We need a machine that runs polishing tests on its own. The glass group wants to know how ceria slurry and polyurethane pads wear out while they polish display glass. At the moment somebody loads, presses, rinses and unloads by hand, and no two people press alike. The machine should take a set of glass from a queue, polish it, wash it and put it back, and dress the pad now and then. It's one machine, for our own lab, and our technician has to look after it.

A set is three plates of 30 x 37.5 x 0.7 mm, polished together on a 300 mm round pad. I want to set the pressure anywhere from 10 to 25 kPa and read it back, with the three plates sharing it evenly. Sliding speed should be at least 1 m/s and the same all over the glass. Give the queue room for 16 sets or more; we'll start with four. A test gets only about 400 mL of slurry, so it has to go round, at roughly 100 mL/min. Dressing water must go to waste, not into the slurry. I'd like ten dressings before anyone empties the waste, and no flood if they forget.

The bay is 2.7 m wide, 1.6 m deep and 2 m high, and takes 550 kg. The floor isn't level, and we'll want to roll the thing elsewhere once in a while. People load it standing, so keep queue and pad between 0.9 and 1.1 m up. There's 200 V single phase (2.4 kVA), air at 0.5 MPa and water at 0.3 MPa. People will reach in, so it needs a stop button and no finger traps around whatever spins. Losing power or air must never drop a set.

**Design reasoning**

**What the glass asks for**

Three plates have 3 x 30 x 37.5 = 3,375 mm², so 10 to 25 kPa is 34 to 84 N. That is little force, and it has to be shared evenly. For even speed I turn pad and glass the same way at the same rate. Every point then slides at angular speed times the offset between the axes. With 76 mm of offset and 150 rpm that is 15.7 x 76 = 1.19 m/s. The plates sit on an 86 mm circle, so their corners stay within 137 mm of the pad's centre.

Dressing is the heavier load. A 125 mm abrasive disc at 177 N gives about 15 kPa. I let the lift press with 235 N at most and size the structure for that.

**One line instead of a robot**

A six-axis arm could serve everything, but it would have to reach across 1.36 m of stations, press accurately at the far end, and have a fence round its whole reach. I put all stations on one line instead: queue at 170 mm from the frame's left face, wash at 812, pad at 1,278, dresser at 1,530. No fore-and-aft axis is needed. A straight rack of 16 holders at 160 mm would be 2.56 m long and fill the bay, so the queue is an 800 mm turntable with rings of twelve and six places and one in the middle. All 19 come under the line.

One head could do every job, but washing would then wait for polishing, and the clean gripper would live in slurry. I use two heads on common rails, one to carry and one to polish. The right-hand stops stand on 15.9 mm packers. Without them the polishing head would end at 1,523 mm and miss the dresser.

**Pressing evenly**

A rigid chuck fails here. A tilt of 0.05 degrees across the 86 mm circle is 0.075 mm, enough to put the load on one plate. So the holder floats: a ball presses in a cone at its centre, and three pegs turn it. The holder finds the pad's plane by itself. Nothing sets its angle on arrival, so the driving pegs are sprung. If they land on the holder's pegs they give way with about 11 N in all, and drop in as the spindle creeps round.

For the force, an air cylinder's seal friction could be 10 N against a wanted 34. I use a servo and a 5 mm lead screw, with a load cell between nut and slide and a 55 N/mm spring behind the ball. A hundredth of a millimetre of lift is then 0.55 N. The cell is tared while the slide creeps down, which takes out guide friction.

**Drives against their loads**

- Travel: a 200 W servo (0.64 N·m) on a 20 mm lead gives 2π x 0.64 x 0.9 / 0.02 = 181 N. A 35 kg head at 2 m/s² asks for 70 N. At 200 mm/s the screw turns at 600 rpm; a 5 mm lead would need 2,400, past the roughly 1,500 rpm at which a screw this long whirls.
- Lift: the same motor on 5 mm lead gives 720 N against a 164 N slide. This screw runs back under load, so the motor has a brake.
- Spindle: at a friction of 0.6 the dresser could ask for 0.6 x 177 x 42 mm = 4.5 N·m; the gear motor gives 8.6.
- Platen: 0.6 x 177 x 76 mm = 8.1 N·m, against 17.
- Turntable: about 3.3 kg·m² brought to 5 rpm in 0.3 s takes 6 N·m. The motor could give 54, but I limit it to 15 because people load it by hand: 94 N at the inner ring.

At 235 N on the tool, 270 mm in front of the rails, the moment is 63 N·m. The rails are 240 mm apart, so each takes 264 N through two size 20 blocks, which is very little for them.

**A straight beam on a welded frame**

The frame is welded S235 square tube with a 12.7 mm aluminium deck. Welds draw, and machining a 1.6 m weldment is awkward, so no guide sits on welded metal. Two aluminium bars carry the rails and are dowelled to four steel uprights, faced and reamed as loose plates. The posts stand on hollow M16 x 1.5 levelling screws. A twelfth of a turn is 0.125 mm over 140 mm, or 0.05 degrees.

The rig works on six levelling feet in plastic risers. Its casters alone would hang 78 mm off the floor, so we'd have to jack it up to move it, and a jacked rig can crush the hand that takes a riser out. So 70 mm packers, sawn from aluminium bar, sit over the casters and leave 78 - 70 = 8 mm under the wheels. Screwing the feet up by that much sets the rig down, and 5 mm more lifts them out of the risers' seats. They can go up 25 mm.

**Keeping slurry where it belongs**

The pad turns over a clear acrylic bowl. A drop leaves the pad's rim at 2.36 m/s and crosses 125 mm to the wall in 0.053 s, falling 14 mm. It lands about 7 mm below the wall's top edge, so the wall can stay lower than the pad and makes no nip with it. The holder works on the left of the pad, 178 mm from the resting dresser; on the right it would be 26 mm.

The bowl's floor falls one degree to a drain. Pinch valves send the flow to the beaker or to waste. About 255 mL is in hoses and bowl by my estimate, which leaves 145 mL, or 17 mm deep, in the beaker. The suction hose therefore ends 3 mm above the glass.

All three spindles share one cartridge: a pair of 7205 angular contact bearings with 45 mm spacers. Shafts are 420 stainless, hardened where the seals run; housings are turned aluminium. Most parts that slurry wets are 304, acrylic or plastic.

**Holding on when the supply fails**

Air opens the grippers and springs shut them. Steel claws reach 2 mm under a lip on the holder, so a set hangs by shape and not by friction. In the wash only the claws get wet; the jaws stop 5 mm above the brim, with the glass about 45 mm below it. Air reaches the turning chuck between two lip seals, only at rest.

**Making, wiring, assembly**

For one machine nothing deserves tooling. Plates are laser-cut, and faced or milled where they locate something; round parts are turned; sheet is bent. Motors, guides, screws, grippers, bath, pumps and controls are bought.

Each head has a cable chain of 60 mm radius, with leads of 8 mm at most, so they bend at 7.5 diameters. The controls stand in a separate closed cabinet, because the slurry beaker sits on top of it.

The frame is built first, then posts, beam and rails, then heads, then stations. Spindles are assembled on the bench and go in whole. The platen lifts off for rinsing the bowl, and the operator box's wiring comes away with its front.

**Check against the brief**

The model that follows still lacks what I ask for under Floor and Hands. It can't be released until it has all of that.

- Pressure: range met on paper. The ball floats from about 23 N and the lift reaches 235. Even sharing isn't shown: the ball's centre lies 10 mm above the glass's face, so at a friction of 0.6 the drag puts about a quarter more on the leading plate. The plates take turns at that as the holder spins. The glass group must say whether an even average will do; if not, the ball has to sit lower. Accuracy and sharing are then to be tested.
- Speed: met, 1.19 m/s.
- Queue: met, 19 places. Four holders are made with the rig.
- Slurry: flow met, as the pumps give up to 300 mL/min. Running on 400 mL is to be tested, and so is how much dressing water stays in the bowl.
- Waste: met. Four minutes at 150 mL/min is 0.6 L, so ten dressings make 6 L, and a float stops the waste pump and the water at 7. A leak sensor backs it up.
- Washing: to be tested.
- Space: met without the guard, 2.37 x 1.42 x 1.77 m.
- Mass: I budgeted 415 kg, and 11 more for packers and braked casters; the pieces add up to about 487, and bath and waste tank hold up to 17 kg more. Filling the queue adds 15 holders of 1.5 kg, or 23 kg. That makes 527, under 550 as drawn, to be weighed with the guard and the casters asked for below.
- Height: met, pad at 957 mm and cups at 998.
- Supply: to be tested. 12 A at 200 V takes the whole 2.4 kVA and leaves no margin. The loads that run together must be added up first, and some made to wait if they come to more. The lines are drawn for air at 0.5 MPa and water at 0.3; the data sheets of gripper and water valve have to confirm both.
- Floor and moving: partly met, and missed for the casters and the cabinet. The feet screw up and down, and set the frame down on four braked casters. On an uneven floor two opposite ones may carry nearly all: with the guard and a full queue, but without the cabinet's 45 kg or so, (487 + 46 - 45) / 2 = 244 kg each. These are made for 200, so stronger ones must replace them. On its packers the rig rolls 70 mm higher, so how far it may lean has to be worked out. The cabinet has no wheels and needs a trolley. It must get four braked casters, and its hoses and cables slack for the extra height. Its highest leads pass only 40 mm below the lower edge of the frame's top rail, so their glands need new places too.
- Power or air loss: met by the hooks, springs and lift brakes.
- Hands: missed until there is a guard. The stop button cuts every axis motor and pump, though not the grippers' air. Fixed parts keep over 25 mm from what turns above the bowl, except the spindle's own cap, 3 mm above its flange, and the air fitting in it. But the travelling heads have no guard. Along the beam they are limited to 140 N, with a sensor to keep 52 mm between them, and the lifts to 300 N; the turntable, which passes 13 mm over its fixed pan, is limited to 15 N·m. Those are control settings, so they must be measured and the risk assessed before anyone reaches in. A clear guard must also close in heads, pad and turntable, with doors whose switches cut the motors through the safety relay; the operator box overhangs the turntable, and has to stay outside with its stop button. The guard has to fit the bay and, together with the new casters, the 23 kg still free, and opening it to load will halt a test. The pad has no brake, so its run-down must be timed against a hand coming through the door.

The other weak spots are the open screws and rails above a wet process, which need regular wiping.

design.py (build123d, millimetres) builds the pieces and their assembly, and ends with product, the parts list, where each made piece names the folder of its shop programs. Its other words: bodies: what moves as one, the first standing still; joins: how the copies of a body hold; joints: a tree, each at 0 in the pose drawn; stops: copies that meet at the end of a range; couples: gears, screws, belts and cables; springs: their two ends; cables: drawn only; order: each copy with the way it comes from, and how far; show: about six seconds of the product at work; yearly: how many are made in a year; spec: the ratings, loads, sizes and flows of such a product; drives: what moves each axis; tools: tool points with their payload. Part 1 of 6:

FILE: design.py
"""Automatic polishing tester: a holder magazine, a washing bath, a platen, and two heads on one beam."""

import math
from collections import defaultdict
from contextlib import contextmanager

from build123d import *


RIGHT, LEFT, BACK, FRONT, UP, DOWN = (Vector(v) for v in ((1, 0, 0), (-1, 0, 0), (0, 1, 0), (0, -1, 0), (0, 0, 1), (0, 0, -1)))
CUT = Mode.SUBTRACT


def grid(us, vs):
    return [(u, v) for u in us for v in vs]


def corners(u, v):
    return grid((-u, u), (-v, v))


def circle(diameter, count, start=0):
    turns = [math.radians(start + 360 * k / count) for k in range(count)]
    return [(diameter / 2 * math.cos(a), diameter / 2 * math.sin(a)) for a in turns]


# ---- Stock and fasteners
SHEET, GAUGE_13, GAUGE_11 = 1.52, 2.28, 3.04
PLATE_5, PLATE_6, PLATE_8, PLATE_10, PLATE_13, PLATE_16 = 4.76, 6.35, 7.94, 9.53, 12.7, 15.88
CLEARANCE = {3: 3.4, 4: 4.5, 5: 5.5, 6: 6.6, 8: 9}
COUNTERBORE = {4: 8, 5: 10, 6: 11, 8: 15}
PITCH = {3: 0.5, 4: 0.7, 5: 0.8, 6: 1, 8: 1.25, 12: 1.75, 16: 2}
CAP_HEAD = {3: (5.5, 2.5), 4: (7, 3), 5: (8.5, 4), 6: (10, 5), 8: (13, 6)}  # ISO 4762: diameter, key
BUTTON_HEAD = {4: (7.6, 2.2, 2.5), 5: (9.5, 2.75, 3), 6: (10.5, 3.3, 4)}  # ISO 7380: diameter, height, key
SUNK_HEAD = 13.44  # ISO 10642 M6
RIVET_NUT_D, RIVET_NUT_SINK, RIVET_NUT_L, CLINCH_HOLE = 9, 1.25, 15, 5.4  # countersunk M6 rivet nut, M4 clinch nut

# ---- Frame: x from its left face, y from its front face
FRAME_L, FRAME_W, DECK_Z = 1700, 800, 750
TUBE, TUBE_WALL, THICK_WALL, TUBE_R = 60, 2.3, 3.2, 6
FRAME_BOTTOM, FRAME_TOP = 255, DECK_Z - PLATE_13
LEG_X, LEG_Y = (TUBE / 2, FRAME_L / 2, FRAME_L - TUBE / 2), (TUBE / 2, FRAME_W - TUBE / 2)
RAIL_X, RAIL_L, MEMBER_L = [(a + b) / 2 for a, b in zip(LEG_X, LEG_X[1:])], (FRAME_L - 3 * TUBE) / 2, FRAME_W - 2 * TUBE
TOP_MEMBER_X = (*LEG_X, 610, 1445)  # one more under each post
LOW_MEMBER_X = (*LEG_X, 400)
RAIL_SCREWS, DUCT_Y = (-300, 0, 300), 545
DECK_SCREWS = grid([x + u for x in RAIL_X for u in RAIL_SCREWS], LEG_Y) + grid(TOP_MEMBER_X, (DUCT_Y,))
RISER_D, RISER_H, RISER_SEAT, FOOT_D = 180, 172, 5, 70
CASTER_AT, CASTER_PLATE, CASTER_SCREWS = grid((240, FRAME_L - 240), (55, FRAME_W - 55)), (120, 100), corners(42, 35)
WHEEL_D, CASTER_DROP = 135, 97
CASTER_PACKER, PACKER_SINK, PACKER_SCREWS = 70, 42, corners(20, 35)  # it leaves 8 mm under the wheels, so that the feet can set the rig down on them
DUCT_X, DUCT = (250, FRAME_L), 60
TANK_AT, TANK = (375, 70), (470, 260, 90)
TANK_WALL, TANK_NECK_AT, TANK_NECK, TANK_BORE, TANK_NECK_H = 3, (169, 215), 45, 34, 18  # a GL45 neck on the crown is its only opening
TANK_CAP, TANK_CAP_THREAD, TANK_BARB, FLOAT_DROP = (54, 22), 15, (-12, 20), 42  # the float stops the waste pump at 7 L
TANK_PLAY, TANK_LIP, TANK_GUTTER, DRIP_SENSOR = 5, 15, 45, (36, 20, 10)  # a tight tray, with a leak sensor behind the tank
TANK_TRAY = (TANK[0] + 2 * TANK_PLAY, TANK[1] + 2 * TANK_PLAY + TANK_GUTTER)

# ---- Stations, all on the line that the heads travel
LINE_Y, MAGAZINE_X, PLATEN_X = 270, 170, 1278
PLATEN_D, PLATEN_T, PAD_T, WORK_OFFSET = 300, 18, 1.5, 76
WORK_X = PLATEN_X - WORK_OFFSET  # holder and dresser work on the side away from the nest, so that nothing fixed makes a nip with them
DISC_D, DISC_Z = 800, 970
CUP_PLACES = circle(630, 12) + circle(320, 6) + [(0, 0)]
LOADED_CUPS = (16, 17, 18)
CUP_D, CUP_BORE, CUP_H, CUP_FLOOR, CUP_FOOT = 146, 138, 20, 9, 60
HOLDER_D, HOLDER_RIM, HOLDER_FACE, HOLDER_STEP, HOLDER_BOSS, HOLDER_BOSS_H = 150, 5, 136, 5, 110, 13
HOLDER_NECK, HOLDER_LIP, HOLDER_WELL, SOCKET_D = 104, 4, 90, 12  # the neck for the claws, and a 90 degree socket for the ball
PEG_D, PEG_L, PEG_OUT, PEG_SEAT, PEG_CIRCLE = 5, 16, 10, 4.97, 54  # reamed under size for a 5 m6 pin
HOLDER_PEGS, DRIVER_PEGS = circle(PEG_CIRCLE, 3, 60), circle(PEG_CIRCLE, 3, 30)
DRAIN_D, DRAIN_CIRCLE, SOCKET_DRAIN = 8.5, 80, 3.5  # the well drains at its wall, between the glass plates, and through the socket's point
HOLDER_DRAINS = circle(DRAIN_CIRCLE, 3, 45) + circle(DRAIN_CIRCLE, 3, 75)
GLASS, GLASS_CIRCLE = (30, 37.5, 0.7), 86
INDEX_AT, INDEX_HOLE, INDEX_SENSOR, INDEX_GAP = circle(474, 1, 15)[0], 10, (12, 80), 1.5  # the magazine's home sensor and its hole in the disc
PAN_D, PAN_H, PAN_SCREWS, PAN_POST = 700, 50, circle(140, 4, 45), (250, -50)
BOWL_D, BOWL_WALL, BOWL_RIM, BOWL_FLOOR = 400, 5, 446, 12
BOWL_H = 93  # drops that leave the pad at 150 rpm meet the clear wall 7 mm under its top edge
BOWL_POSTS, COLLAR_D, COLLAR_WALL, COLLAR_H, SLEEVE_D, SPIGOT_L = circle(422, 6, 30), 184, 4, 44, 8, 24  # collar and sleeves
GUTTER, GUTTER_DEPTH, GUTTER_FALL, DRAIN_ANGLE = (COLLAR_D + 4, BOWL_D - 2 * BOWL_WALL - 4), 3.7, 1, -40  # the floor falls one degree to the drain
BOWL_DRAIN = circle(GUTTER[1] - 12, 1, DRAIN_ANGLE)[0]
BATH_AT, BATH, BATH_FEET = (812, 275), (375, 290, 235), 10
BATH_STOP, BATH_STOP_SCREWS = (190, 25, 3), (-70, 70)
WASH_GAP = 5  # in the wash the chuck's jaws stay this far above the bath's brim
TRAY_AT, TRAY, TRAY_POSTS = (845, 530), (250, 180, 22), corners(105, 70)
REST_AT, REST, REST_POSTS = (1585, 250), (296, 300), grid((-50, 75), (-65, 130))
NEST_H, PINCH_X, PINCH_Y, PINCH, PINCH_SCREWS = 62, (-88, 92), -118, (84, 70, 72), grid((-28, 28), (22,))
NEST_X, NEST_FLOOR, NEST_HOLE = 1530, 8, 7.8  # the wide hole lets the nest be set under the chuck
NEST_STEM, NEST_WELL, NEST_CUP, NEST_DEPTH, REST_GAP = 56, 30, 15, 9, 6  # the nest's cup stands over the bowl's wall, and the plate is cut round it
COCK_AT, COCK_SCREWS = (-92, -138), grid((-16, 16), (0,))
WATER_VALVE_AT, WATER_VALVE, WATER_VALVE_FOOT, WATER_VALVE_SCREWS = (25, 60), (30, 40, 40), (34, 8), grid((-25,), (-12, 12))  # under the rest plate
WATER_PORT_Z, WATER_IN, WATER_OUT, WATER_COIL_END = -24, 50, -32, 50
PUMP, PUMP_HEAD, PUMP_FEET, PUMP_SCREWS = (112, 96, 106), 90, 10, corners(46, 36)
FEED_AT, RETURN_AT, RETURN_PITCH, SHELF_DROP = (1390, 68), (1625, 604), 130, 62
FEED_POST, RETURN_POSTS = (-16, -24), grid((-75, 50), (0,))
SHELF_POST = (44, 0)  # it keeps the feed shelf from turning, and so the nozzle's aim
ROD_AT, ROD_D, ROD_H, ROD_SCREWS = (1090, 38), 16, 520, circle(40, 3, 90)
NOZZLE_D, NOZZLE_WALL, NOZZLE_RUN, NOZZLE_TAIL, NOZZLE_R, NOZZLE_BEND, NOZZLE_TIP = 8, 1.5, 126, 20, 16, 30, 3  # behind the feed pump, and more than 25 mm from pad and holder
NOZZLE_ON_SHELF, NOZZLE_TURN, NOZZLE_CLAMP, NOZZLE_SCREWS = (-20, 33), 42, (42, 16, 20), 30
NOZZLE_X = SLURRY_X, WATER_X = -6, 6  # two nozzles lie side by side in the clamp
LEAK_SENSOR_AT, LEAK_SENSOR_SCREWS = (505, 165), grid((-82, 82), (0,))
SLIM_POST, BOWL_POST_H, REST_POST_H, TRAY_POST_H, PUMP_POST, PUMP_POST_H = 16, 95, 150, 280, 40, 250
STUD_DEPTH, DECK_EARTH, FRAME_EARTH = 10, (1675, 470), (-10, 30)

# ---- Spindle cartridge, shared by magazine, platen and head: a matched pair of 7205 angular contact bearings, back to back with equal spacers between them
BEARING_ID, BEARING_OD, BEARING_W, SPACER_L, SPIGOT = 25, 52, 15, 45, 5
STACK = 2 * BEARING_W + SPACER_L
THROAT, SHOULDER, CAP_D, CAP_GAP, CAP_SCREWS = 46, 32, 90, 0.5, circle(74, 4, 45)  # the gap under the cap lets its spigot nip the outer rings
JOURNAL, JOURNAL_LEAD, SEAL_OD, SEAL_W = 35, 4, 47, 7  # DIN 3760 seal, with a lead of 20 degrees on the shaft
FLANGE_D, FLANGE_T, FLANGE_GAP, NUT_THREAD, RELIEF_D, DRIVE_D, KEY_FLAT = 64, 10, 3, 12, 22.5, 20, 1
HOUSING_D, HOUSING_H, HOUSING_FOOT, HOUSING_FOOT_T, HOUSING_SCREWS = 160, 155, 220, 38, circle(196, 8)
BLANKING_SCREWS = circle(260, 4, 45)  # they shut spare threads in the deck round the magazine's column
TABLE_CAP_H, TABLE_SHAFT_END, HUB_SCREWS, HUB_PILOT = 9, -50, circle(46, 4), 30
HUB_Z = HOUSING_H + TABLE_CAP_H + FLANGE_GAP + FLANGE_T
GEAR_SQUARE, GEAR_PILOT, GEAR_SHAFT, GEAR_SHAFT_L, GEAR_SCREWS = 90, 80, 22, 50, circle(100, 4, 45)  # 90 mm gearhead flange
HOUSING_PILOT_L, BELL_D, BELL_H, BELL_FLANGE, BELL_FLANGE_T, BELL_SCREWS = 19, 114, 93, 156, 10, circle(134, 4)
BIG_COUPLING, BIG_COUPLING_L, BIG_COUPLING_GRIP, BIG_CLAMP = 50, 60, 27, (17.5, 8, 9)  # clamp screw: off the axis, from the end, and its recess
SKIRT_D, SKIRT_BORE, SKIRT_H, HUB_T, DRIVE_PIN_R = 204, 192, 42, 10, 75
PLATEN_SPIGOT, PLATEN_SPIGOT_H, PLATEN_PLAY = 90, 8, 0.25  # with this play the platen can't wedge at any tilt
DISC_SCREWS, MAGAZINE_HUB_D = circle(104, 6), 130

# ---- Beam: heights are from its middle
BEAM_X, BEAM_Z, RAIL_Z, SCREW_Z = (50, 1620), 1307, 120, 43
BEAM_L, BEAM_MID = BEAM_X[1] - BEAM_X[0], sum(BEAM_X) / 2
BAR_H, BAR_T, BAR_FRONT, RAIL_SEAT = 70, 40, 538, 2
BAR_BACK, BEAM_HALF = BAR_FRONT + BAR_T, RAIL_Z + BAR_H / 2
BAR_SCREW_Z = (-23, 23)
UPRIGHTS = {"end": (50, 140), "left pad": (495, 645), "middle": (970, 1055), "right pad": (1330, 1606)}
BAR_SCREW_X = {"end": (70, 120), "left pad": (520, 620), "middle": (990, 1035), "right pad": (1355, 1470, 1580)}
PAD_ISLAND, PAD_CLAMP_HOLES = (178, 164), grid((25, 155), (-55, 55))  # the right pad is faced round this island, by which it is held on the mill
DOWEL_X = {name: sum(xs[-2:]) / 2 for name, xs in BAR_SCREW_X.items()}
DOWEL_D, DOWEL_L, DOWEL_SEAT, DOWEL_HOLE = 8, 20, 7.97, 8.02  # reamed for an 8 m6 pin: under size where it is pressed, over size where it slips
POST, POST_WALL, POST_R, POST_X, POST_FOOT = 150, 4.5, 9, (570, 1405), (230, 180)
POST_LIFT, JACK_D, JACK_PITCH, JACK_L, JACK_BORE, JACK_WASHER = 8, 16, 1.5, 32, 10, 5.5  # a foot stands on four hollow levelling screws, which give 2 mm up or down and 1 mm aside
POST_Y, POST_H = BAR_BACK + PLATE_13 + POST / 2, BEAM_Z + BEAM_HALF - DECK_Z - POST_LIFT - PLATE_13
POST_SCREWS, CABLE_WAY, CABLE_WAY_D = corners(98, 70), (-30, 35), 56
PAD_SCREWS, PAD_SINK = grid((-55, 55), (-RAIL_Z, 0, RAIL_Z)), 6.5  # a pad is machined by itself and screwed to its post
STOP_SCREW_Z, STOP_H, STOP_REACH, BUMPER_D, BUMPER_H, FLAT_BUMPER_H = (-18, 18), 60, 94, 20, 15, 6
STOP_PACKER = PLATE_16  # the right stops stand off the bars' ends, so that the polishing head reaches the nest
VALVE_PLATE_X, VALVE_PLATE_SCREWS, MANIFOLD_SCREWS = 1155, (-75, 75), grid((-70, 70), (-75,))
CHAIN_TRAY, CHAIN_TRAY_Y, CHAIN_TRAY_X, TRAY_SPACER_H = (1440, 124, 14), 609, (110, 380, 700, 960, 1230, 1500), 22
TRAY_SPACER_Y, STRIP_X, STRIP_Y, STRIP_SCREW_Y, STRIP_SCREW_X = 567, (72, 1568), (514, 556), 548, (150, 500, 835, 1170, 1520)
SENSOR_X, SENSOR_SCREWS = (80, 295, 1255, 1560), grid((0,), (-6, 6))
SENSOR_Y = 526

# ---- Guides and screws
X_GUIDE = dict(w=20, h=17.5, m=5, sink=8.5, block=(44, 78, 30), skirt=4.6, holes=corners(16, 18), length=BEAM_L, count=26)  # size 20 rail
Z_GUIDE = dict(w=15, h=15, m=4, sink=5.3, block=(34, 62, 28), skirt=4.3, holes=corners(13, 13), length=460, count=8)  # size 15 rail
RAIL_PITCH = 60
X_SCREW = dict(d=20, lead=20, journal=15, nut=36, nut_l=55, flange=(58, 44), holes=circle(47, 2, 30) + circle(47, 2, -30), m=6, length=1438,
               support=(70, 48, 28, 27), support_holes=grid((-27, 27), (-7.5, 7.5)), idle=20, idle_holes=grid((-27, 27), (0,)),  # BK15 and BF15
               idle_bearing=(15, 32, 9), idle_end=13, groove=14.3)  # a BF15 holds a 6002 bearing, behind a DIN 471 ring for 15
Z_SCREW = dict(d=16, lead=5, journal=12, nut=28, nut_l=50, flange=(48, 40), holes=circle(38, 4, 45), m=5, length=413,
               support=(60, 43, 25, 25), support_holes=grid((-23, 23), (-6.5, 6.5)), idle=20, idle_holes=grid((-23, 23), (0,)),  # BK12 and BF12
               idle_bearing=(10, 26, 8), idle_end=11, groove=9.6)  # a BF12 holds a 6000 bearing, behind a DIN 471 ring for 10
IDLE_GROOVE_W, IDLE_CLIP_T = 1.15, 1
NUT_FLANGE, LOCK_NUT, SCREW_END, SCREW_END_D = 10, 14, 22, 10
SERVO, SERVO_PILOT, SERVO_SHAFT, SERVO_SHAFT_L, SERVO_SCREWS = 60, 50, 14, 30, circle(70, 4, 45)  # 60 mm servo flange
X_SERVO_L, Z_SERVO_L, COUPLING, COUPLING_L = 80, 116, 34, 42
COUPLING_GAP, CLAMP = 7, (11.5, 5.5, 7)  # clamp screw: off the axis, from the end, and its recess
X_SCREW_Y, X_FIXED = BAR_BACK - X_SCREW["support"][2], 1514
X_IDLE = X_FIXED - X_SCREW["length"]
X_MOTOR_PLATE_T, X_MOTOR_PLATE_SCREWS = 16, (-SCREW_Z, 0, SCREW_Z)
X_NUT_END, NUT_BLOCK_L, X_NUT_SCREWS = (-28, -42), 40, corners(12, 24)
X_NUT_WAY = X_SCREW["nut"] + 1  # the nut bears by its flange alone, and finds the screw's line before it is tightened
X_NUT_HEADS = ("Cap screw", "Button screw")  # low heads keep the polishing carriage's nut off its support while the right bumpers give

# ---- Heads: x from their middle, y from the carriage's back, z from the beam's middle
HEAD_X, HEAD_Y = (485, 1410), BAR_FRONT + RAIL_SEAT - X_GUIDE["block"][2]
CARRIAGE_W, CARRIAGE_T, CARRIAGE_Z, X_BLOCK = 170, 16, (-200, 318), 42
X_BLOCK_SCREWS = [(x + v, z + u) for x, z in corners(X_BLOCK, RAIL_Z) for u, v in X_GUIDE["holes"]]
HEAD_HALF = CARRIAGE_W / 2 + PLATE_6
CHEEK_D, CHEEK_SCREWS, HEAD_TOP_T, HEAD_TOP_D, HEAD_BOTTOM_T, HEAD_BOTTOM_D, END_SCREWS = 72, (-160, -40, 80, 200, 290), 25, 92, 16, 80, (-70, 0, 70)
Z_RAIL_X, Z_RAIL_Z, Z_BLOCKS, Z_FIXED = 55, 30, (23, 143), 241
Z_IDLE, Z_SCREW_Y = Z_FIXED - Z_SCREW["length"], -CARRIAGE_T - Z_SCREW["support"][2]
SLIDE_W, SLIDE_T, SLIDE_Z, CHANNEL_W, CHANNEL_D = 160, 36, (-12, 178), 66, 21
SLIDE_BACK = -CARRIAGE_T - Z_GUIDE["block"][2]
SLIDE_FRONT = SLIDE_BACK - SLIDE_T
Z_BLOCK_SCREWS = [(x + u, z + v) for x, z in grid((-Z_RAIL_X, Z_RAIL_X), Z_BLOCKS) for u, v in Z_GUIDE["holes"]]
Z_NUT_TOP, Z_NUT_SCREWS = 105, corners(23, 11)
LOAD_RING, LOAD_RING_FLANGE, LOAD_RING_NECK, LOAD_RING_SCREWS = (50, 42), 8, (33, 12), circle(38, 2, 15) + circle(38, 2, -15)  # two flanges on a gauged neck
LOAD_RING_T = 2 * LOAD_RING_FLANGE + LOAD_RING_NECK[1]
Z_NUT_WAY = Z_SCREW["nut"] + 1  # the nut bears by its flange alone, so nothing rubs across the load cell
Z_SENSOR_AT, Z_SENSOR, Z_SENSOR_GAP = grid((-58,), (-180, 203)), (8, 22), 1  # they trip 5 mm before the lift's bumpers
SENSOR_BOX_AT, SENSOR_BOX, SENSOR_BOX_SCREWS = (-5, 275), (50, 30, 18), grid((-18, 18), (0,))  # on the carriage's back
HEAD_SENSOR_AT, HEAD_SENSOR, HEAD_SENSOR_SCREWS = (-69, 275), (32, 20, 18), grid((-8, 8), (0,))  # it looks at the other head's sensor box
Z_STOP_AT, HEAD_EARTH, ROOF_EARTH, CLIP_AT, CLIP_TAB = (55, -68), (55, -30), (25, 102), (76, -84), -26
DOG_X, DOG_W, DOG_Z, DOG_SCREWS = (-71, 15), 24, (158, 238), (215, 229)  # they trip the end sensors 5 to 7 mm before the bumpers
BRACKET_X, BRACKET_W, BRACKET_Z, BRACKET_SCREWS = 55, 50, 300, grid((-13, 13), (-32,))
CHAIN_Y, CHAIN_D, CHAIN_END_SCREWS, CHAIN_FIXED_X = (577, 635), 26, grid((10,), (-16, 16)), (930, 1090)
CHAIN_INSIDE, CHAIN_INSIDE_H, CHAIN_SIDE, CHAIN_R = (38, 50), 18, 5, 60
CHAIN_W = [w + 2 * CHAIN_SIDE for w in CHAIN_INSIDE]
ARM_H, ARM_PLATE_T, ARM_SCREWS = 115, 13, grid((-70, 70), (10, 105))
ARM_W, ARM_T, ARM_NOSE = 100, 16, 60
ARM_BACK, TOOL_Y = SLIDE_FRONT - ARM_PLATE_T, LINE_Y - HEAD_Y
ARM_L = ARM_BACK - TOOL_Y  # from the tool's axis to the arm plate
ARM_END_SCREWS, ARM_SIDE_SCREWS, CHEEK_END_SCREWS, COVER_SCREWS = (-30, 30), (-50, 55, 125), (32, 72), (-27, 27)
GUSSET_L, GUSSET_H = 110, 90
VALVE_Z, VALVE_SCREWS = 145, grid((-24, 24), (0,))
SPINDLE_HOUSING_H, SPINDLE_PILOT, FEED_CAP_H, SPINDLE_END = 87, 60, 30, 57
TOOL_DROP = SPINDLE_HOUSING_H + FEED_CAP_H + FLANGE_GAP + FLANGE_T
COLUMN_D, COLUMN_SCREWS, COLUMN_PILOT = 50, circle(34, 4, 45), 20
CHUCK_D, CHUCK_H, CHUCK_PILOT, CHUCK_SCREWS, AIR_WAY = 70, 32, 20, circle(54, 3, 30), 4.5
JAW_ANGLES, JAW_W, JAW_STROKE, JAW_SCREWS, JAW_DROP = (90, 210, 330), 12, 4, (19, 29), 38
CHUCK_RECESS, PORT_FACE, PORT_SINK = 4.2, 13, 1.2  # the recess squeezes a 1.5 mm O-ring by a fifth; an air fitting seals on its spot face
CLAW_PLAY, HOOK, HOOK_T = 0.3, 2.3, 3  # shut, the claws stand just clear of a holder's lip and reach 2 mm under it
CLAW_R, CLAW_T, CLAW_ARM, CLAW_H = HOLDER_BOSS / 2 + CLAW_PLAY + JAW_STROKE, 7, 8, 34

# ---- Floating drive under the polishing chuck: a sprung ball presses the holder, and sprung pegs turn it. Heights are from the chuck's seat
DRIVER_D, DRIVER_FACE, DRIVER_PILOT, DRIVER_NOSE_D, DRIVER_NOSE, DRIVER_SCREWS = 70, -60, 15, 20, -72, circle(30, 3, 30)
CLAW_SLOT, CLAW_SLOT_END, CLAW_SLOT_R, CLAW_SLOT_FLOOR = 18, 8, 5, -51
SPRING = dict(wire=2, outer=10, active_coils=5, free_length=21.1, fitted_length=21)  # 55 N/mm: 5 N at rest and 224 N on the stop; its ends are ground to 0.05 to 0.15 over the measured pocket
SPRING_TOP, SPRING_BORE = 2 - CHUCK_H, 12
PLUNGER_D, PLUNGER_HEAD, PLUNGER_HEAD_T, PLUNGER_TAIL, PLUNGER_TRAVEL, BALL_Z = 7.96, 11.5, 2.5, 5.5, 4, -77.5
SPRING_FOOT = SPRING_TOP - SPRING["fitted_length"]
PLUNGER_GUIDE = dict(bore=8, seat=10, length=15, mouth=15, wiper=3)  # a flanged polymer bush to ISO 3547, behind a wiper
PEG_GUIDE, BUSH_FLANGE = dict(bore=6, seat=8, length=8, mouth=12, wiper=2), 1
PEG_SPRING = dict(wire=0.5, outer=7.2, active_coils=6, free_length=22.5, fitted_length=15)  # 2.3 N at rest, and 3.8 N on top of a holder's peg
SPRUNG_PEG_D, PEG_HEAD, PEG_HEAD_T, PEG_TAIL, PEG_CHAMBER, PEG_VENT = 5.96, 7.4, 1.5, 5.5, 7.8, 2
PEG_TRAVEL = 9.2  # on top of a holder's peg it needs 4.9 mm at the touch, and 8.9 with the plunger on its stop
PEG_REST = DRIVER_FACE + PEG_GUIDE["wiper"] + PEG_GUIDE["length"]
PEG_SPRING_FOOT = PEG_REST + PEG_HEAD_T
PEG_SPRING_TOP = PEG_SPRING_FOOT + PEG_SPRING["fitted_length"]
HOLDER_Z = BALL_Z - PLUNGER_D / math.sqrt(2) + SOCKET_D / 2 - HOLDER_RIM  # where a holder lies when the ball touches its socket

# ---- Ranges, from bumper to bumper
X_ENDS, X_APART = (BEAM_X[0] + BUMPER_H + HEAD_HALF, BEAM_X[1] + STOP_PACKER - FLAT_BUMPER_H - HEAD_HALF), 2 * HEAD_HALF + BUMPER_H
X1_RANGE = (X_ENDS[0] - HEAD_X[0], X_ENDS[1] - X_APART - HEAD_X[0])
X2_RANGE = (X_ENDS[0] + X_APART - HEAD_X[1], X_ENDS[1] - HEAD_X[1])
Z_RANGE = (CARRIAGE_Z[0] + BUMPER_H - SLIDE_Z[0], CARRIAGE_Z[1] - BOWL_POST_H - BUMPER_H - SLIDE_Z[1])

# ---- Operator box: u to the right and v up from the middle of its face
BOX, BOX_AT, BOX_BACK_H = (430, 310, 160), (-255, 1492), 22
BOX_SCREWS, BOX_ARM_SCREWS, BEAM_ARM_SCREWS, BOX_ARM_Z = (-160, 0, 160), grid((-120, 30, 180), (-120, -60)), grid((75, 115), (-20, 20)), 1400
SCREEN_AT, SCREEN, SCREEN_CUT, SCREEN_SCREWS = (-62, 30), (262, 198), (236, 172), corners(124, 92)
DIAL_AT, DIAL, DIAL_CUT, DIAL_SCREWS = grid((138,), (78, -45)), (82, 104), (56, 78), grid((0,), (-46, 46))
BUTTON_AT, BUTTON_HOLE = grid((-160, -75, 5), (-110,)), 22.5  # 22 mm pilot devices
BOX_TERMINALS, BOX_TERMINAL_SCREWS = (85, 92), grid((0,), (-31, 31))  # on the bottom wall, so all wiring comes off with the front
BOX_GLAND, GLAND_HOLE, HANDLE_SCREWS = (185, 100), 25.5, (-85, 15)

# ---- Control cabinet
CABINET, CABINET_AT, CABINET_FEET = (490, 490, 735), (1622, -310), 10
CABINET_LIP, CABINET_EAVE, FOOT_SCREWS, MAIN_SWITCH = 25, 8, corners(205, 205), (205, 660)  # the main switch is on the back
OPENING, COVER_LAP, GASKET_T, GASKET_SEATED = (430, 640), 24, 3, 2
COVER = [size + 2 * COVER_LAP for size in OPENING]
COVER_SCREWS_U, COVER_SCREWS_V = ((size + COVER_LAP) / 2 for size in OPENING)
CABINET_SCREWS = grid((-COVER_SCREWS_U, COVER_SCREWS_U), [COVER_SCREWS_V * k / 2 for k in range(-2, 3)]) + grid((0,), (-COVER_SCREWS_V, COVER_SCREWS_V))
PANEL, PANEL_SCREWS, PANEL_GAP, PANEL_EARTH = (420, 620), corners(195, 295), 20, (140, -290)
CABINET_GLANDS = grid((-30, 120, 170), (380, 440, 500)) + [(170, 120), (120, 320), (-30, 560), (120, 560), (-30, 620)]
BACK_EARTH, COVER_EARTH = (20, -260), (40, -160)
GEAR = {  # width, height, depth, and places on the panel
    "Servo amplifier": (40, 168, 135, [(-162 + 54 * k, 180) for k in range(7)]),
    "Controller": (180, 90, 85, [(-95, -20)]),
    "Power supply": (60, 125, 115, [(45, -20)]),
    "Safety relay": (45, 100, 115, [(125, -20)]),
    "Breaker": (54, 96, 75, [(-155, -200)]),
    "Mains filter": (60, 110, 50, [(-80, -200)]),
    "Contactor": (45, 80, 85, [(-10, -200), (50, -200)]),
    "Terminal block": (90, 50, 45, [(140, -200), (155, -117)]),
    "Fuse block": (54, 30, 60, [(-10, -107)]),
    "Cell amplifier": (36, 30, 60, [(-58, -107)]),
    "Brake relay": (28, 30, 55, [(-175, -107), (-140, -107)]),
}
MAT, MAT_AT = (356, 340, 2), (1567, -247)
STIRRER_AT, STIRRER, STIRRER_KNOBS, BEAKER = (1494, -262), (178, 200, 42), (32, 68), (110, 140)
BEAKER_FLOOR, STIR_BAR, SUCTION_R, SUCTION_GAP = 3, (8, 25), 40, 3  # the suction hose ends just over the floor, outside the stir bar's sweep
BALANCE_AT, BALANCE = (1663, -257), (128, 210, 92)


# ======================================================== Features

def block(x0, x1, y0, y1, z0, z1, mode=Mode.ADD):
    with Locations(((x0 + x1) / 2, (y0 + y1) / 2, (z0 + z1) / 2)):
        Box(abs(x1 - x0), abs(y1 - y0), abs(z1 - z0), mode=mode)


def slab(w, d, z0, z1, mode=Mode.ADD):
    block(-w / 2, w / 2, -d / 2, d / 2, z0, z1, mode)


def rods(d, points, way, length, mode=Mode.ADD):
    with Locations(*[Plane(origin=p, z_dir=way) for p in points]):
        Cylinder(d / 2, length, align=(Align.CENTER, Align.CENTER, Align.MIN), mode=mode)


def disc(d, z0, z1, mode=Mode.ADD):
    rods(d, [(0, 0, z0)], UP, z1 - z0, mode)


def holes(d, points, way, depth):
    """A tapped hole has its thread's major diameter."""
    rods(d, points, way, depth, CUT)


def bores(d, points, way, depth, lead=0.5):
    """Seats with a lead-in."""
    holes(d, points, way, depth)
    with Locations(*[Plane(origin=p, z_dir=way) for p in points]):
        Cone(d / 2 + lead, d / 2, lead, align=(Align.CENTER, Align.CENTER, Align.MIN), mode=CUT)


def counterbores(m, points, way, depth, sink=None):
    holes(CLEARANCE[m], points, way, depth)
    holes(COUNTERBORE[m], points, way, sink or m + 0.5)


def countersinks(points, depth):
    holes(CLEARANCE[6], points, DOWN, depth)
    with Locations(*points):
        Cone(CLEARANCE[6] / 2, SUNK_HEAD / 2, (SUNK_HEAD - CLEARANCE[6]) / 2, align=(Align.CENTER, Align.CENTER, Align.MAX), mode=CUT)


def air_port(d, z, depth):
    """An M6 port at +y in a round wall of diameter d, with a spot face for the fitting's sealing ring."""
    for size, deep in ((PORT_FACE, PORT_SINK), (6, PORT_SINK + 9), (AIR_WAY, depth)):
        holes(size, [(0, d / 2, z)], FRONT, deep)


def on_z(points, z):
    return [Vector(u, v, z) for u, v in points]


def on_y(points, y):
    return [Vector(u, y, v) for u, v in points]


def on_x(points, x):
    return [Vector(x, u, v) for u, v in points]


def moved(points, du, dv):
    return [(u + du, v + dv) for u, v in points]


def outline(points, plane=Plane.XY):
    """A closed sketch; a third number at a corner is its chamfer."""
    spots = []
    for before, here, after in zip(points[-1:] + points[:-1], points, points[1:] + points[:1]):
        corner = Vector(here[:2])
        spots += [corner + (Vector(p[:2]) - corner).normalized() * here[2] for p in (before, after)] if len(here) > 2 else [corner]
    with BuildSketch(plane) as sketch:
        with BuildLine():
            Polyline(*spots, close=True)
        make_face()
    return sketch.sketch


def turned(profile):
    """Revolves (diameter, z[, chamfer]) about z."""
    revolve(outline([(p[0] / 2, *p[1:]) for p in profile], Plane.XZ), Axis.Z)


def rounded(w, d, r, z0, z1, at=(0, 0), mode=Mode.ADD):
    with BuildSketch(Plane.XY.offset(z0)) as sketch:
        with Locations(at):
            RectangleRounded(w, d, r)
    extrude(sketch.sketch, z1 - z0, mode=mode)


def square_tube(size, wall, r, length):
    rounded(size, size, r, -length / 2, length / 2)
    rounded(size - 2 * wall, size - 2 * wall, r - wall, -length / 2, length / 2, mode=CUT)


def folded(w, length, t, left, right, plane=Plane.XZ):
    """A sheet on z = 0, w wide outside, with a flange bent up at each side that has a height; inner radius t."""
    with BuildSketch(plane) as sketch:
        for side, height in ((-1, left), (1, right)):
            with Locations((side * w / 4, t / 2)):
                Rectangle(w / 2, t)
            if height:
                with Locations((side * (w - t) / 2, height / 2)):
                    Rectangle(t, height)
        for side, height in ((-1, left), (1, right)):
            for inset, radius in ((0, 2 * t), (t, t)) if height else ():
                fillet(sketch.vertices().sort_by_distance((side * (w / 2 - inset), inset, 0))[0], radius)
    extrude(sketch.sketch, length / 2, both=True)


def pan(w, d, h, t, closed=True):
    """Four flanges bent up from z = 0; closed, they meet at the corners above a relief."""
    folded(w, d - 5 * t, t, h, h)
    folded(d, w - 5 * t, t, h, h, Plane.YZ)
    for s in (-1, 1) if closed else ():
        block(-w / 2, w / 2, s * d / 2, s * (d / 2 - t), 3 * t, h)
        block(s * w / 2, s * (w / 2 - t), -d / 2 + t + 0.5, d / 2 - t - 0.5, 3 * t, h)


def rail_holes(guide):
    return [RAIL_PITCH * (k - (guide["count"] - 1) / 2) for k in range(guide["count"])]


# ======================================================== Frame

def make_leg():
    with BuildPart() as p:
        square_tube(TUBE, TUBE_WALL, TUBE_R, FRAME_TOP - FRAME_BOTTOM)
    return p.part


def make_low_rail():
    with BuildPart() as p:
        square_tube(TUBE, TUBE_WALL, TUBE_R, RAIL_L)
    return p.part


def make_top_rail():
    with BuildPart() as p:
        square_tube(TUBE, THICK_WALL, TUBE_R, RAIL_L)
        bores(RIVET_NUT_D, on_x(grid((0,), RAIL_SCREWS), TUBE / 2), LEFT, THICK_WALL, RIVET_NUT_SINK)
    return p.part


def make_cross_member():
    with BuildPart() as p:
        square_tube(TUBE, THICK_WALL, TUBE_R, MEMBER_L)
        bores(RIVET_NUT_D, [(TUBE / 2, 0, DUCT_Y - FRAME_W / 2)], LEFT, THICK_WALL, RIVET_NUT_SINK)
    return p.part


def make_foot_plate():
    with BuildPart() as p:
        rounded(TUBE, TUBE, TUBE_R, 0, PLATE_16)
        disc(16, 0, PLATE_16, CUT)
    return p.part


def make_caster_plate():
    with BuildPart() as p:
        rounded(*CASTER_PLATE, 8, 0, PLATE_13)
        holes(8, on_z(PACKER_SCREWS, 0), UP, PLATE_13)
        holes(5, on_z([FRAME_EARTH], 0), UP, PLATE_13)
    return p.part


def make_caster_packer():
    """Sawn from bar. It is screwed to the caster plate from below, and then carries the caster."""
    with BuildPart() as p:
        rounded(*CASTER_PLATE, 8, 0, CASTER_PACKER)
        holes(8, on_z(CASTER_SCREWS, 0), UP, 16)
        counterbores(8, on_z(PACKER_SCREWS, 0), UP, CASTER_PACKER, PACKER_SINK)
    return p.part


def make_tank_tray():
    """A channel; a plate is seam-welded over each end."""
    with BuildPart() as p:
        folded(TANK_TRAY[1], TANK_TRAY[0], SHEET, TANK_LIP, TANK_LIP, Plane.YZ)
    return p.part


def make_tray_end():
    with BuildPart() as p:
        rounded(TANK_TRAY[1], TANK_LIP, 1, 0, SHEET, (0, TANK_LIP / 2))
    return p.part


def make_riser():
    with BuildPart() as p:
        turned([(0, RISER_H - 35), (RISER_D - 30, RISER_H - 35), (RISER_D - 30, 0, 2), (RISER_D, 0, 2), (RISER_D, RISER_H, 4),  # hollow underneath
                (FOOT_D + 1, RISER_H, 1), (FOOT_D + 1, RISER_H - RISER_SEAT), (0, RISER_H - RISER_SEAT)])
    return p.part


TABLES = [(MAGAZINE_X, LINE_Y), (PLATEN_X, LINE_Y)]
BATH_STOP_Y = [BATH_AT[1] + s * (BATH[1] / 2 + 1) for s in (-1, 1)]
BATH_STOP_HOLES = grid([BATH_AT[0] + u for u in BATH_STOP_SCREWS], (BATH_STOP_Y[0] - 14, BATH_STOP_Y[1] + 14))
SLIM_STUDS = moved(BOWL_POSTS, *TABLES[1]) + moved(REST_POSTS, *REST_AT) + moved(TRAY_POSTS, *TRAY_AT) + moved([PAN_POST], *TABLES[0]) + moved([SHELF_POST], *FEED_AT)
PUMP_STUDS = moved([FEED_POST], *FEED_AT) + moved(RETURN_POSTS, *RETURN_AT)


def make_deck():
    """Its origin is the frame's front left corner, on its underside."""
    with BuildPart() as p:
        rounded(FRAME_L, FRAME_W, TUBE_R, 0, PLATE_13, (FRAME_L / 2, FRAME_W / 2))
        countersinks(on_z(DECK_SCREWS, PLATE_13), PLATE_13)
        holes(GEAR_PILOT + 0.4, on_z(TABLES, 0), UP, PLATE_13)
        holes(8, on_z([q for at in TABLES for q in moved(HOUSING_SCREWS + BELL_SCREWS, *at)], 0), UP, PLATE_13)
        holes(CABLE_WAY_D, on_z([(x + CABLE_WAY[0], POST_Y + CABLE_WAY[1]) for x in POST_X], 0), UP, PLATE_13)
        holes(8, on_z([q for x in POST_X for q in moved(POST_SCREWS, x, POST_Y)] + PUMP_STUDS, 0), UP, PLATE_13)
        holes(6, on_z(SLIM_STUDS + moved(BLANKING_SCREWS, *TABLES[0]), 0), UP, PLATE_13)
        holes(5, on_z(BATH_STOP_HOLES + moved(ROD_SCREWS, *ROD_AT) + moved(LEAK_SENSOR_SCREWS, *LEAK_SENSOR_AT) + [DECK_EARTH], 0), UP, PLATE_13)
    return p.part


# ======================================================== Posts and beam

def make_post():
    with BuildPart() as p:
        square_tube(POST, POST_WALL, POST_R, POST_H)
        bores(RIVET_NUT_D, on_y(moved(PAD_SCREWS, 0, POST_H / 2 - BEAM_HALF), -POST / 2), BACK, POST_WALL, RIVET_NUT_SINK)
    return p.part


def make_post_foot():
    with BuildPart() as p:
        rounded(*POST_FOOT, 8, 0, PLATE_13)
        holes(JACK_D, on_z(POST_SCREWS, 0), UP, PLATE_13)  # M16 x 1.5
        holes(CABLE_WAY_D, on_z([CABLE_WAY], 0), UP, PLATE_13)
    return p.part


def make_post_cap():
    with BuildPart() as p:
        rounded(POST - 4, POST - 4, POST_R - 2, 0, PLATE_5)
        holes(CABLE_WAY_D, on_z([CABLE_WAY], 0), UP, PLATE_5)
    return p.part


def bar_screws(upright):
    return grid(BAR_SCREW_X[upright], [z + v for z in (-RAIL_Z, RAIL_Z) for v in BAR_SCREW_Z])


def support_screws(x, pattern):
    return [(x + v, z + u) for z in (SCREW_Z, -SCREW_Z) for u, v in pattern]


X_FIXED_SCREWS = support_screws(X_FIXED + X_SCREW["support"][3] / 2, X_SCREW["support_holes"])
X_IDLE_SCREWS = support_screws(X_IDLE - X_SCREW["idle"] / 2, X_SCREW["idle_holes"])
BEAM_ARM_HOLES = moved(BEAM_ARM_SCREWS, 0, BOX_ARM_Z - BEAM_Z - 70)


def upright(name, *drilled):
    """A plate behind the bars, faced and reamed in one set-up. Its origin lies on its front face, at its left edge and the beam's middle."""
    x0, x1 = UPRIGHTS[name]
    block(0, x1 - x0, 0, PLATE_13, -BEAM_HALF, BEAM_HALF)
    for d, points in ((8, bar_screws(name)), *drilled):
        holes(d, on_y(moved(points, -x0, 0), 0), BACK, PLATE_13)
    holes(DOWEL_HOLE, on_y(grid((DOWEL_X[name] - x0,), [z + BAR_SCREW_Z[0] for z in (-RAIL_Z, RAIL_Z)]), 0), BACK, PLATE_13)


def make_end_upright():
    with BuildPart() as p:
        upright("end", (5, X_IDLE_SCREWS), (8, BEAM_ARM_HOLES))
    return p.part


def make_left_pad():
    with BuildPart() as p:
        upright("left pad")
        counterbores(6, on_y(moved(PAD_SCREWS, POST_X[0] - UPRIGHTS["left pad"][0], 0), 0), BACK, PLATE_13, PAD_SINK)
    return p.part


def make_middle_upright():
    with BuildPart() as p:
        upright("middle")
    return p.part


def make_right_pad():
    with BuildPart() as p:
        upright("right pad", (5, X_FIXED_SCREWS))
        block(0, PAD_ISLAND[0], PLATE_13 - PLATE_16, 0, -PAD_ISLAND[1] / 2, PAD_ISLAND[1] / 2)
        holes(CLEARANCE[6], on_y(PAD_CLAMP_HOLES, PLATE_13), FRONT, PLATE_16)
        counterbores(6, on_y(moved(PAD_SCREWS, POST_X[1] - UPRIGHTS["right pad"][0], 0), PLATE_13 - PLATE_16), BACK, PLATE_16, PLATE_16 - PLATE_13 + PAD_SINK)
        holes(6, on_x(grid((PLATE_13 / 2,), X_MOTOR_PLATE_SCREWS), UPRIGHTS["right pad"][1] - UPRIGHTS["right pad"][0]), LEFT, 17)
    return p.part


BAR_DOWELS = grid([x - BEAM_MID for x in DOWEL_X.values()], BAR_SCREW_Z[:1])


def beam_bar(play):
    """Its origin is the middle of its front face. play: the room under the rail in its seat."""
    block(-BEAM_L / 2, BEAM_L / 2, 0, BAR_T, -BAR_H / 2, BAR_H / 2)
    block(-BEAM_L / 2, BEAM_L / 2, 0, RAIL_SEAT, -X_GUIDE["w"] / 2 - play, X_GUIDE["w"] / 2 + 0.5, CUT)
    holes(DOWEL_SEAT, on_y(BAR_DOWELS, BAR_T), FRONT, DOWEL_L / 2 + 2)
    holes(5, on_y(grid(rail_holes(X_GUIDE), (0,)), RAIL_SEAT), BACK, 16)
    counterbores(8, on_y(grid([x - BEAM_MID for xs in BAR_SCREW_X.values() for x in xs], BAR_SCREW_Z), 0), BACK, BAR_T, 12)
    for way, depth in ((LEFT, 15), (RIGHT, 12)):
        holes(6, on_x(grid((BAR_T / 2,), STOP_SCREW_Z), -way.X * BEAM_L / 2), way, depth)


def make_lower_bar():
    """Its rail is the master, and bears on the seat's lower shoulder."""
    with BuildPart() as p:
        beam_bar(0)
    return p.part


def make_upper_bar():
    """Its rail floats in the seat, and is tightened as a carriage is run along it."""
    with BuildPart() as p:
        beam_bar(0.5)
        holes(6, on_z(moved(grid(CHAIN_TRAY_X, (TRAY_SPACER_Y,)), -BEAM_MID, -BAR_FRONT), BAR_H / 2), DOWN, 16)
        holes(4, on_z(moved(grid(STRIP_SCREW_X, (STRIP_SCREW_Y,)), -BEAM_MID, -BAR_FRONT), BAR_H / 2), DOWN, 12)
        holes(5, on_y(moved(grid(VALVE_PLATE_SCREWS, (-20,)), VALVE_PLATE_X - BEAM_MID, 0), BAR_T), FRONT, 14)
    return p.part


STOP_BUMPER_Y = HEAD_Y - 14


def make_end_stop():
    """Its origin is the middle of the bar's end face."""
    with BuildPart() as p:
        rounded(STOP_REACH, STOP_H, 5, 0, PLATE_8, (BAR_T / 2 - STOP_REACH / 2, 0))
        holes(CLEARANCE[6], on_z(grid((0,), STOP_SCREW_Z), 0), UP, PLATE_8)
        holes(6, [(STOP_BUMPER_Y - BAR_FRONT - BAR_T / 2, 0, 0)], UP, PLATE_8)
    return p.part


def make_stop_packer():
    with BuildPart() as p:
        rounded(BAR_T, STOP_H, 5, 0, STOP_PACKER)
        holes(CLEARANCE[6], on_z(grid((0,), STOP_SCREW_Z), 0), UP, STOP_PACKER)
    return p.part


def make_x_motor_plate():
    """Its origin lies on the motors' face, midway between the screws. Its rebate bears on the right pad's milled face and edge."""
    back = BAR_BACK - X_SCREW_Y
    with BuildPart() as p:
        block(-X_MOTOR_PLATE_T, 0, -34, back + 16, -82, 82)
        block(-X_MOTOR_PLATE_T, UPRIGHTS["right pad"][1] - BEAM_X[1], back, back + 16, -82, 82, CUT)
        for z in (-SCREW_Z, SCREW_Z):
            bores(SERVO_PILOT, [(0, 0, z)], LEFT, X_MOTOR_PLATE_T)
            holes(5, on_x(moved(SERVO_SCREWS, 0, z), 0), LEFT, X_MOTOR_PLATE_T)
        counterbores(6, on_x(grid((back + PLATE_13 / 2,), X_MOTOR_PLATE_SCREWS), 0), LEFT, X_MOTOR_PLATE_T)
    return p.part


def make_x_nut_block():
    """Its origin is where the nut's flange bears."""
    front = HEAD_Y - X_SCREW_Y
    with BuildPart() as p:
        block(-NUT_BLOCK_L, 0, front, 24, -34, 34)
        bores(X_NUT_WAY, [(0, 0, 0)], LEFT, NUT_BLOCK_L)
        holes(6, on_x([(v, u) for u, v in X_SCREW["holes"]], 0), LEFT, 16)
        holes(5, on_y(moved(X_NUT_SCREWS, -NUT_BLOCK_L / 2, 0), front), BACK, 15)
    return p.part


def make_valve_plate():
    with BuildPart() as p:
        rounded(196, 112, 4, 0, PLATE_5, (0, -62))
        holes(CLEARANCE[5], on_z(grid(VALVE_PLATE_SCREWS, (-20,)), 0), UP, PLATE_5)
        holes(4, on_z(MANIFOLD_SCREWS, 0), UP, PLATE_5)
    return p.part


CHAIN_TRAY_MID = (CHAIN_TRAY_X[0] + CHAIN_TRAY_X[-1]) / 2
CHAIN_FIXED = list(zip(CHAIN_FIXED_X, CHAIN_Y))


def make_chain_tray():
    length, w, h = CHAIN_TRAY
    with BuildPart() as p:
        folded(w, length, GAUGE_13, h + 4, h + 4, Plane.YZ)
        holes(CLEARANCE[6], on_z(moved(grid(CHAIN_TRAY_X, (TRAY_SPACER_Y,)), -CHAIN_TRAY_MID, -CHAIN_TRAY_Y), 0), UP, GAUGE_13)
        for x, y in CHAIN_FIXED:
            holes(CLEARANCE[4], on_z(moved(CHAIN_END_SCREWS, x - CHAIN_TRAY_MID, y - CHAIN_TRAY_Y), 0), UP, GAUGE_13)
    return p.part


def make_tray_spacer():
    with BuildPart() as p:
        turned([(CLEARANCE[6], 0), (SLIM_POST, 0, 0.5), (SLIM_POST, TRAY_SPACER_H, 0.5), (CLEARANCE[6], TRAY_SPACER_H)])
    return p.part

def make_sensor_strip():
    with BuildPart() as p:
        rounded(STRIP_X[1] - STRIP_X[0], STRIP_Y[1] - STRIP_Y[0], 3, 0, GAUGE_11, (sum(STRIP_X) / 2 - BEAM_MID, sum(STRIP_Y) / 2 - SENSOR_Y))
        holes(CLEARANCE[4], on_z(moved(grid(STRIP_SCREW_X, (STRIP_SCREW_Y,)), -BEAM_MID, -SENSOR_Y), 0), UP, GAUGE_11)
        holes(3, on_z([q for x in SENSOR_X for q in moved(SENSOR_SCREWS, x - BEAM_MID, 0)], 0), UP, GAUGE_11)
    return p.part


# ======================================================== Heads

Z_RAIL_SCREWS = grid((-Z_RAIL_X, Z_RAIL_X), [Z_RAIL_Z + z for z in rail_holes(Z_GUIDE)])
Z_SUPPORT_SCREWS = moved(Z_SCREW["support_holes"], 0, Z_FIXED + Z_SCREW["support"][3] / 2) + moved(Z_SCREW["idle_holes"], 0, Z_IDLE - Z_SCREW["idle"] / 2)
CHEEK_BUMPER = (-30, 20)


def x_nut_screws(k):
    return moved(X_NUT_SCREWS, X_NUT_END[k] - NUT_BLOCK_L / 2, (-SCREW_Z, SCREW_Z)[k])


def make_carriage():
    """One plate serves both heads: it has holes for either nut and either dog."""
    with BuildPart() as p:
        block(-CARRIAGE_W / 2, CARRIAGE_W / 2, -CARRIAGE_T, 0, *CARRIAGE_Z)
        counterbores(5, on_y(X_BLOCK_SCREWS + x_nut_screws(0) + x_nut_screws(1), -CARRIAGE_T), BACK, CARRIAGE_T)
        holes(4, on_y(Z_RAIL_SCREWS + grid(DOG_X, DOG_SCREWS) + moved(SENSOR_BOX_SCREWS, *SENSOR_BOX_AT), 0), FRONT, CARRIAGE_T)
        holes(3, on_y(moved(HEAD_SENSOR_SCREWS, *HEAD_SENSOR_AT), 0), FRONT, CARRIAGE_T)
        holes(5, on_y(Z_SUPPORT_SCREWS + moved(BRACKET_SCREWS, BRACKET_X, BRACKET_Z), 0), FRONT, CARRIAGE_T)
        for way in (LEFT, RIGHT):
            holes(5, on_x(grid((-CARRIAGE_T / 2,), CHEEK_SCREWS), -way.X * CARRIAGE_W / 2), way, 14)
        for z, way in zip(CARRIAGE_Z, (UP, DOWN)):
            holes(6, on_z(grid(END_SCREWS, (-CARRIAGE_T / 2,)), z), way, 17)
    return p.part


def make_sensor_dog():
    """Its slots set where it trips, by 3 mm each way."""
    with BuildPart() as p:
        rounded(DOG_W, DOG_Z[1] - DOG_Z[0], 2, 0, GAUGE_13, (0, sum(DOG_Z) / 2))
        with BuildSketch():
            with Locations(*grid((0,), DOG_SCREWS)):
                SlotCenterToCenter(6, CLEARANCE[4])
        extrude(amount=GAUGE_13, mode=CUT)
    return p.part


def make_head_cheek():
    with BuildPart() as p:
        block(0, PLATE_6, -CHEEK_D, 0, *CARRIAGE_Z)
        holes(CLEARANCE[5], on_x(grid((-CARRIAGE_T / 2,), CHEEK_SCREWS), 0), RIGHT, PLATE_6)
        holes(6, on_x([CHEEK_BUMPER], 0), RIGHT, PLATE_6)
        holes(Z_SENSOR[0], on_x(Z_SENSOR_AT, 0), RIGHT, PLATE_6)  # M8 x 1
    return p.part


def make_head_top():
    offset, from_end, key_hole = CLAMP
    clamp_z = Z_FIXED + Z_SCREW["support"][3] + LOCK_NUT + COUPLING_GAP + COUPLING_L - from_end - CARRIAGE_Z[1]
    with BuildPart() as p:
        block(-HEAD_HALF, HEAD_HALF, -HEAD_TOP_D, 0, 0, HEAD_TOP_T)
        bores(SERVO_PILOT, [(0, Z_SCREW_Y, HEAD_TOP_T)], DOWN, HEAD_TOP_T)
        holes(key_hole, [(offset, -HEAD_TOP_D, clamp_z)], BACK, HEAD_TOP_D + Z_SCREW_Y)  # a key reaches the clamp on the servo's shaft
        holes(5, on_z(moved(SERVO_SCREWS, 0, Z_SCREW_Y), HEAD_TOP_T), DOWN, 16)
        counterbores(6, on_z(grid(END_SCREWS, (-CARRIAGE_T / 2,)), HEAD_TOP_T), DOWN, HEAD_TOP_T)
        counterbores(6, on_z([Z_STOP_AT], HEAD_TOP_T), DOWN, HEAD_TOP_T)
        holes(5, on_z([HEAD_EARTH, (CLIP_AT[0] + CLIP_TAB, CLIP_AT[1])], HEAD_TOP_T), DOWN, 16)
    return p.part


def make_head_bottom():
    with BuildPart() as p:
        block(-HEAD_HALF, HEAD_HALF, -HEAD_BOTTOM_D, 0, -HEAD_BOTTOM_T, 0)
        counterbores(6, on_z(grid(END_SCREWS, (-CARRIAGE_T / 2,)), -HEAD_BOTTOM_T), UP, HEAD_BOTTOM_T)
        holes(6, on_z([Z_STOP_AT], 0), DOWN, HEAD_BOTTOM_T)
    return p.part


Z_NUT_HOLES = moved(Z_NUT_SCREWS, 0, Z_NUT_TOP - NUT_BLOCK_L / 2)


def make_slide():
    """Its origin lies on the face that bears on the blocks; the channel clears the nut and the screw's supports."""
    with BuildPart() as p:
        block(-SLIDE_W / 2, SLIDE_W / 2, -SLIDE_T, 0, *SLIDE_Z)
        block(-CHANNEL_W / 2, CHANNEL_W / 2, -CHANNEL_D, 0, *SLIDE_Z, CUT)
        counterbores(4, on_y(Z_BLOCK_SCREWS, -SLIDE_T), BACK, SLIDE_T, 10)
        counterbores(5, on_y(Z_NUT_HOLES, -SLIDE_T), BACK, SLIDE_T - CHANNEL_D)
        holes(6, on_y(moved(ARM_SCREWS, 0, SLIDE_Z[0]), -SLIDE_T), BACK, 17)
        holes(4, on_y(moved(VALVE_SCREWS, 0, VALVE_Z), -SLIDE_T), BACK, SLIDE_T - CHANNEL_D)
    return p.part


def make_z_nut_block():
    """Its origin is where the nut's flange bears; on the polishing head the load cell is screwed there from below."""
    front = SLIDE_BACK - CHANNEL_D - Z_SCREW_Y
    with BuildPart() as p:
        block(-30, 30, front, 21, -NUT_BLOCK_L, 0)
        bores(Z_NUT_WAY, [(0, 0, 0)], DOWN, NUT_BLOCK_L)
        holes(5, on_z(Z_SCREW["holes"], 0), DOWN, 14)
        holes(CLEARANCE[5], on_z(LOAD_RING_SCREWS, 0), DOWN, NUT_BLOCK_L)
        holes(5, on_y(moved(Z_NUT_SCREWS, 0, -NUT_BLOCK_L / 2), front), BACK, 15)
    return p.part


def bracket_reach(k):
    return CHAIN_Y[k] + CHAIN_W[k] / 2 - HEAD_Y


def chain_bracket(k):
    """Its origin is the middle of its reach, on the face that carries the chain; the leg is bent up from there."""
    reach = bracket_reach(k)
    folded(reach, BRACKET_W, GAUGE_11, 44, 0)
    holes(CLEARANCE[5], on_x([(u, -v) for u, v in BRACKET_SCREWS], -reach / 2), RIGHT, GAUGE_11)
    holes(CLEARANCE[4], on_z([((reach - CHAIN_W[k]) / 2 + v, u) for u, v in CHAIN_END_SCREWS], 0), UP, GAUGE_11)


def make_short_chain_bracket():
    with BuildPart() as p:
        chain_bracket(0)
    return p.part


def make_long_chain_bracket():
    with BuildPart() as p:
        chain_bracket(1)
    return p.part


ARM_CHEEK_X = ARM_W / 2 + PLATE_10 / 2
ARM_LEVELS = (ARM_T / 2, ARM_H - ARM_T / 2)
ARM_CHEEK_SCREWS = grid((-ARM_CHEEK_X, ARM_CHEEK_X), CHEEK_END_SCREWS)


def make_arm_plate():
    """Its origin is the middle of its lower edge, on the slide's face."""
    with BuildPart() as p:
        block(-SLIDE_W / 2, SLIDE_W / 2, -ARM_PLATE_T, 0, 0, ARM_H)
        holes(CLEARANCE[6], on_y(ARM_SCREWS, 0), FRONT, ARM_PLATE_T)
        counterbores(5, on_y(grid(ARM_END_SCREWS, ARM_LEVELS) + ARM_CHEEK_SCREWS, 0), FRONT, ARM_PLATE_T)
    return p.part


def arm_shelf(side_screws, cover):
    """A level plate of an arm. Its origin lies on the tool's axis, on its underside.
    Its bore and its edges are cut in one set-up; the arm plate and the cheeks bear on those edges, and so bring roof and floor in line."""
    block(-ARM_W / 2, ARM_W / 2, -ARM_NOSE if cover else 0, ARM_L, 0, ARM_T)
    holes(5, on_y(grid(ARM_END_SCREWS, (ARM_T / 2,)), ARM_L), FRONT, 13)
    for way in (LEFT, RIGHT):
        holes(5, on_x(grid(side_screws, (ARM_T / 2,)), -way.X * ARM_W / 2), way, 15)
    if cover:
        holes(4, on_y(grid(COVER_SCREWS, (ARM_T / 2,)), -ARM_NOSE), BACK, 11)


def make_transfer_arm():
    with BuildPart() as p:
        arm_shelf(ARM_SIDE_SCREWS[1:], False)
        disc(ARM_W, 0, ARM_T)
        bores(COLUMN_PILOT, [(0, 0, 0)], UP, ARM_T)
        holes(CLEARANCE[5], on_z(COLUMN_SCREWS, 0), UP, ARM_T)
    return p.part


def make_spindle_floor():
    with BuildPart() as p:
        arm_shelf(ARM_SIDE_SCREWS, True)
        bores(SPINDLE_PILOT, [(0, 0, 0)], UP, ARM_T)
        holes(CLEARANCE[6], on_z(CAP_SCREWS, 0), UP, ARM_T)
    return p.part


def make_spindle_roof():
    with BuildPart() as p:
        arm_shelf(ARM_SIDE_SCREWS, True)
        bores(GEAR_PILOT, [(0, 0, ARM_T)], DOWN, ARM_T)
        holes(CLEARANCE[6], on_z(GEAR_SCREWS, 0), UP, ARM_T)
        holes(5, on_z([ROOF_EARTH], 0), UP, ARM_T)
    return p.part
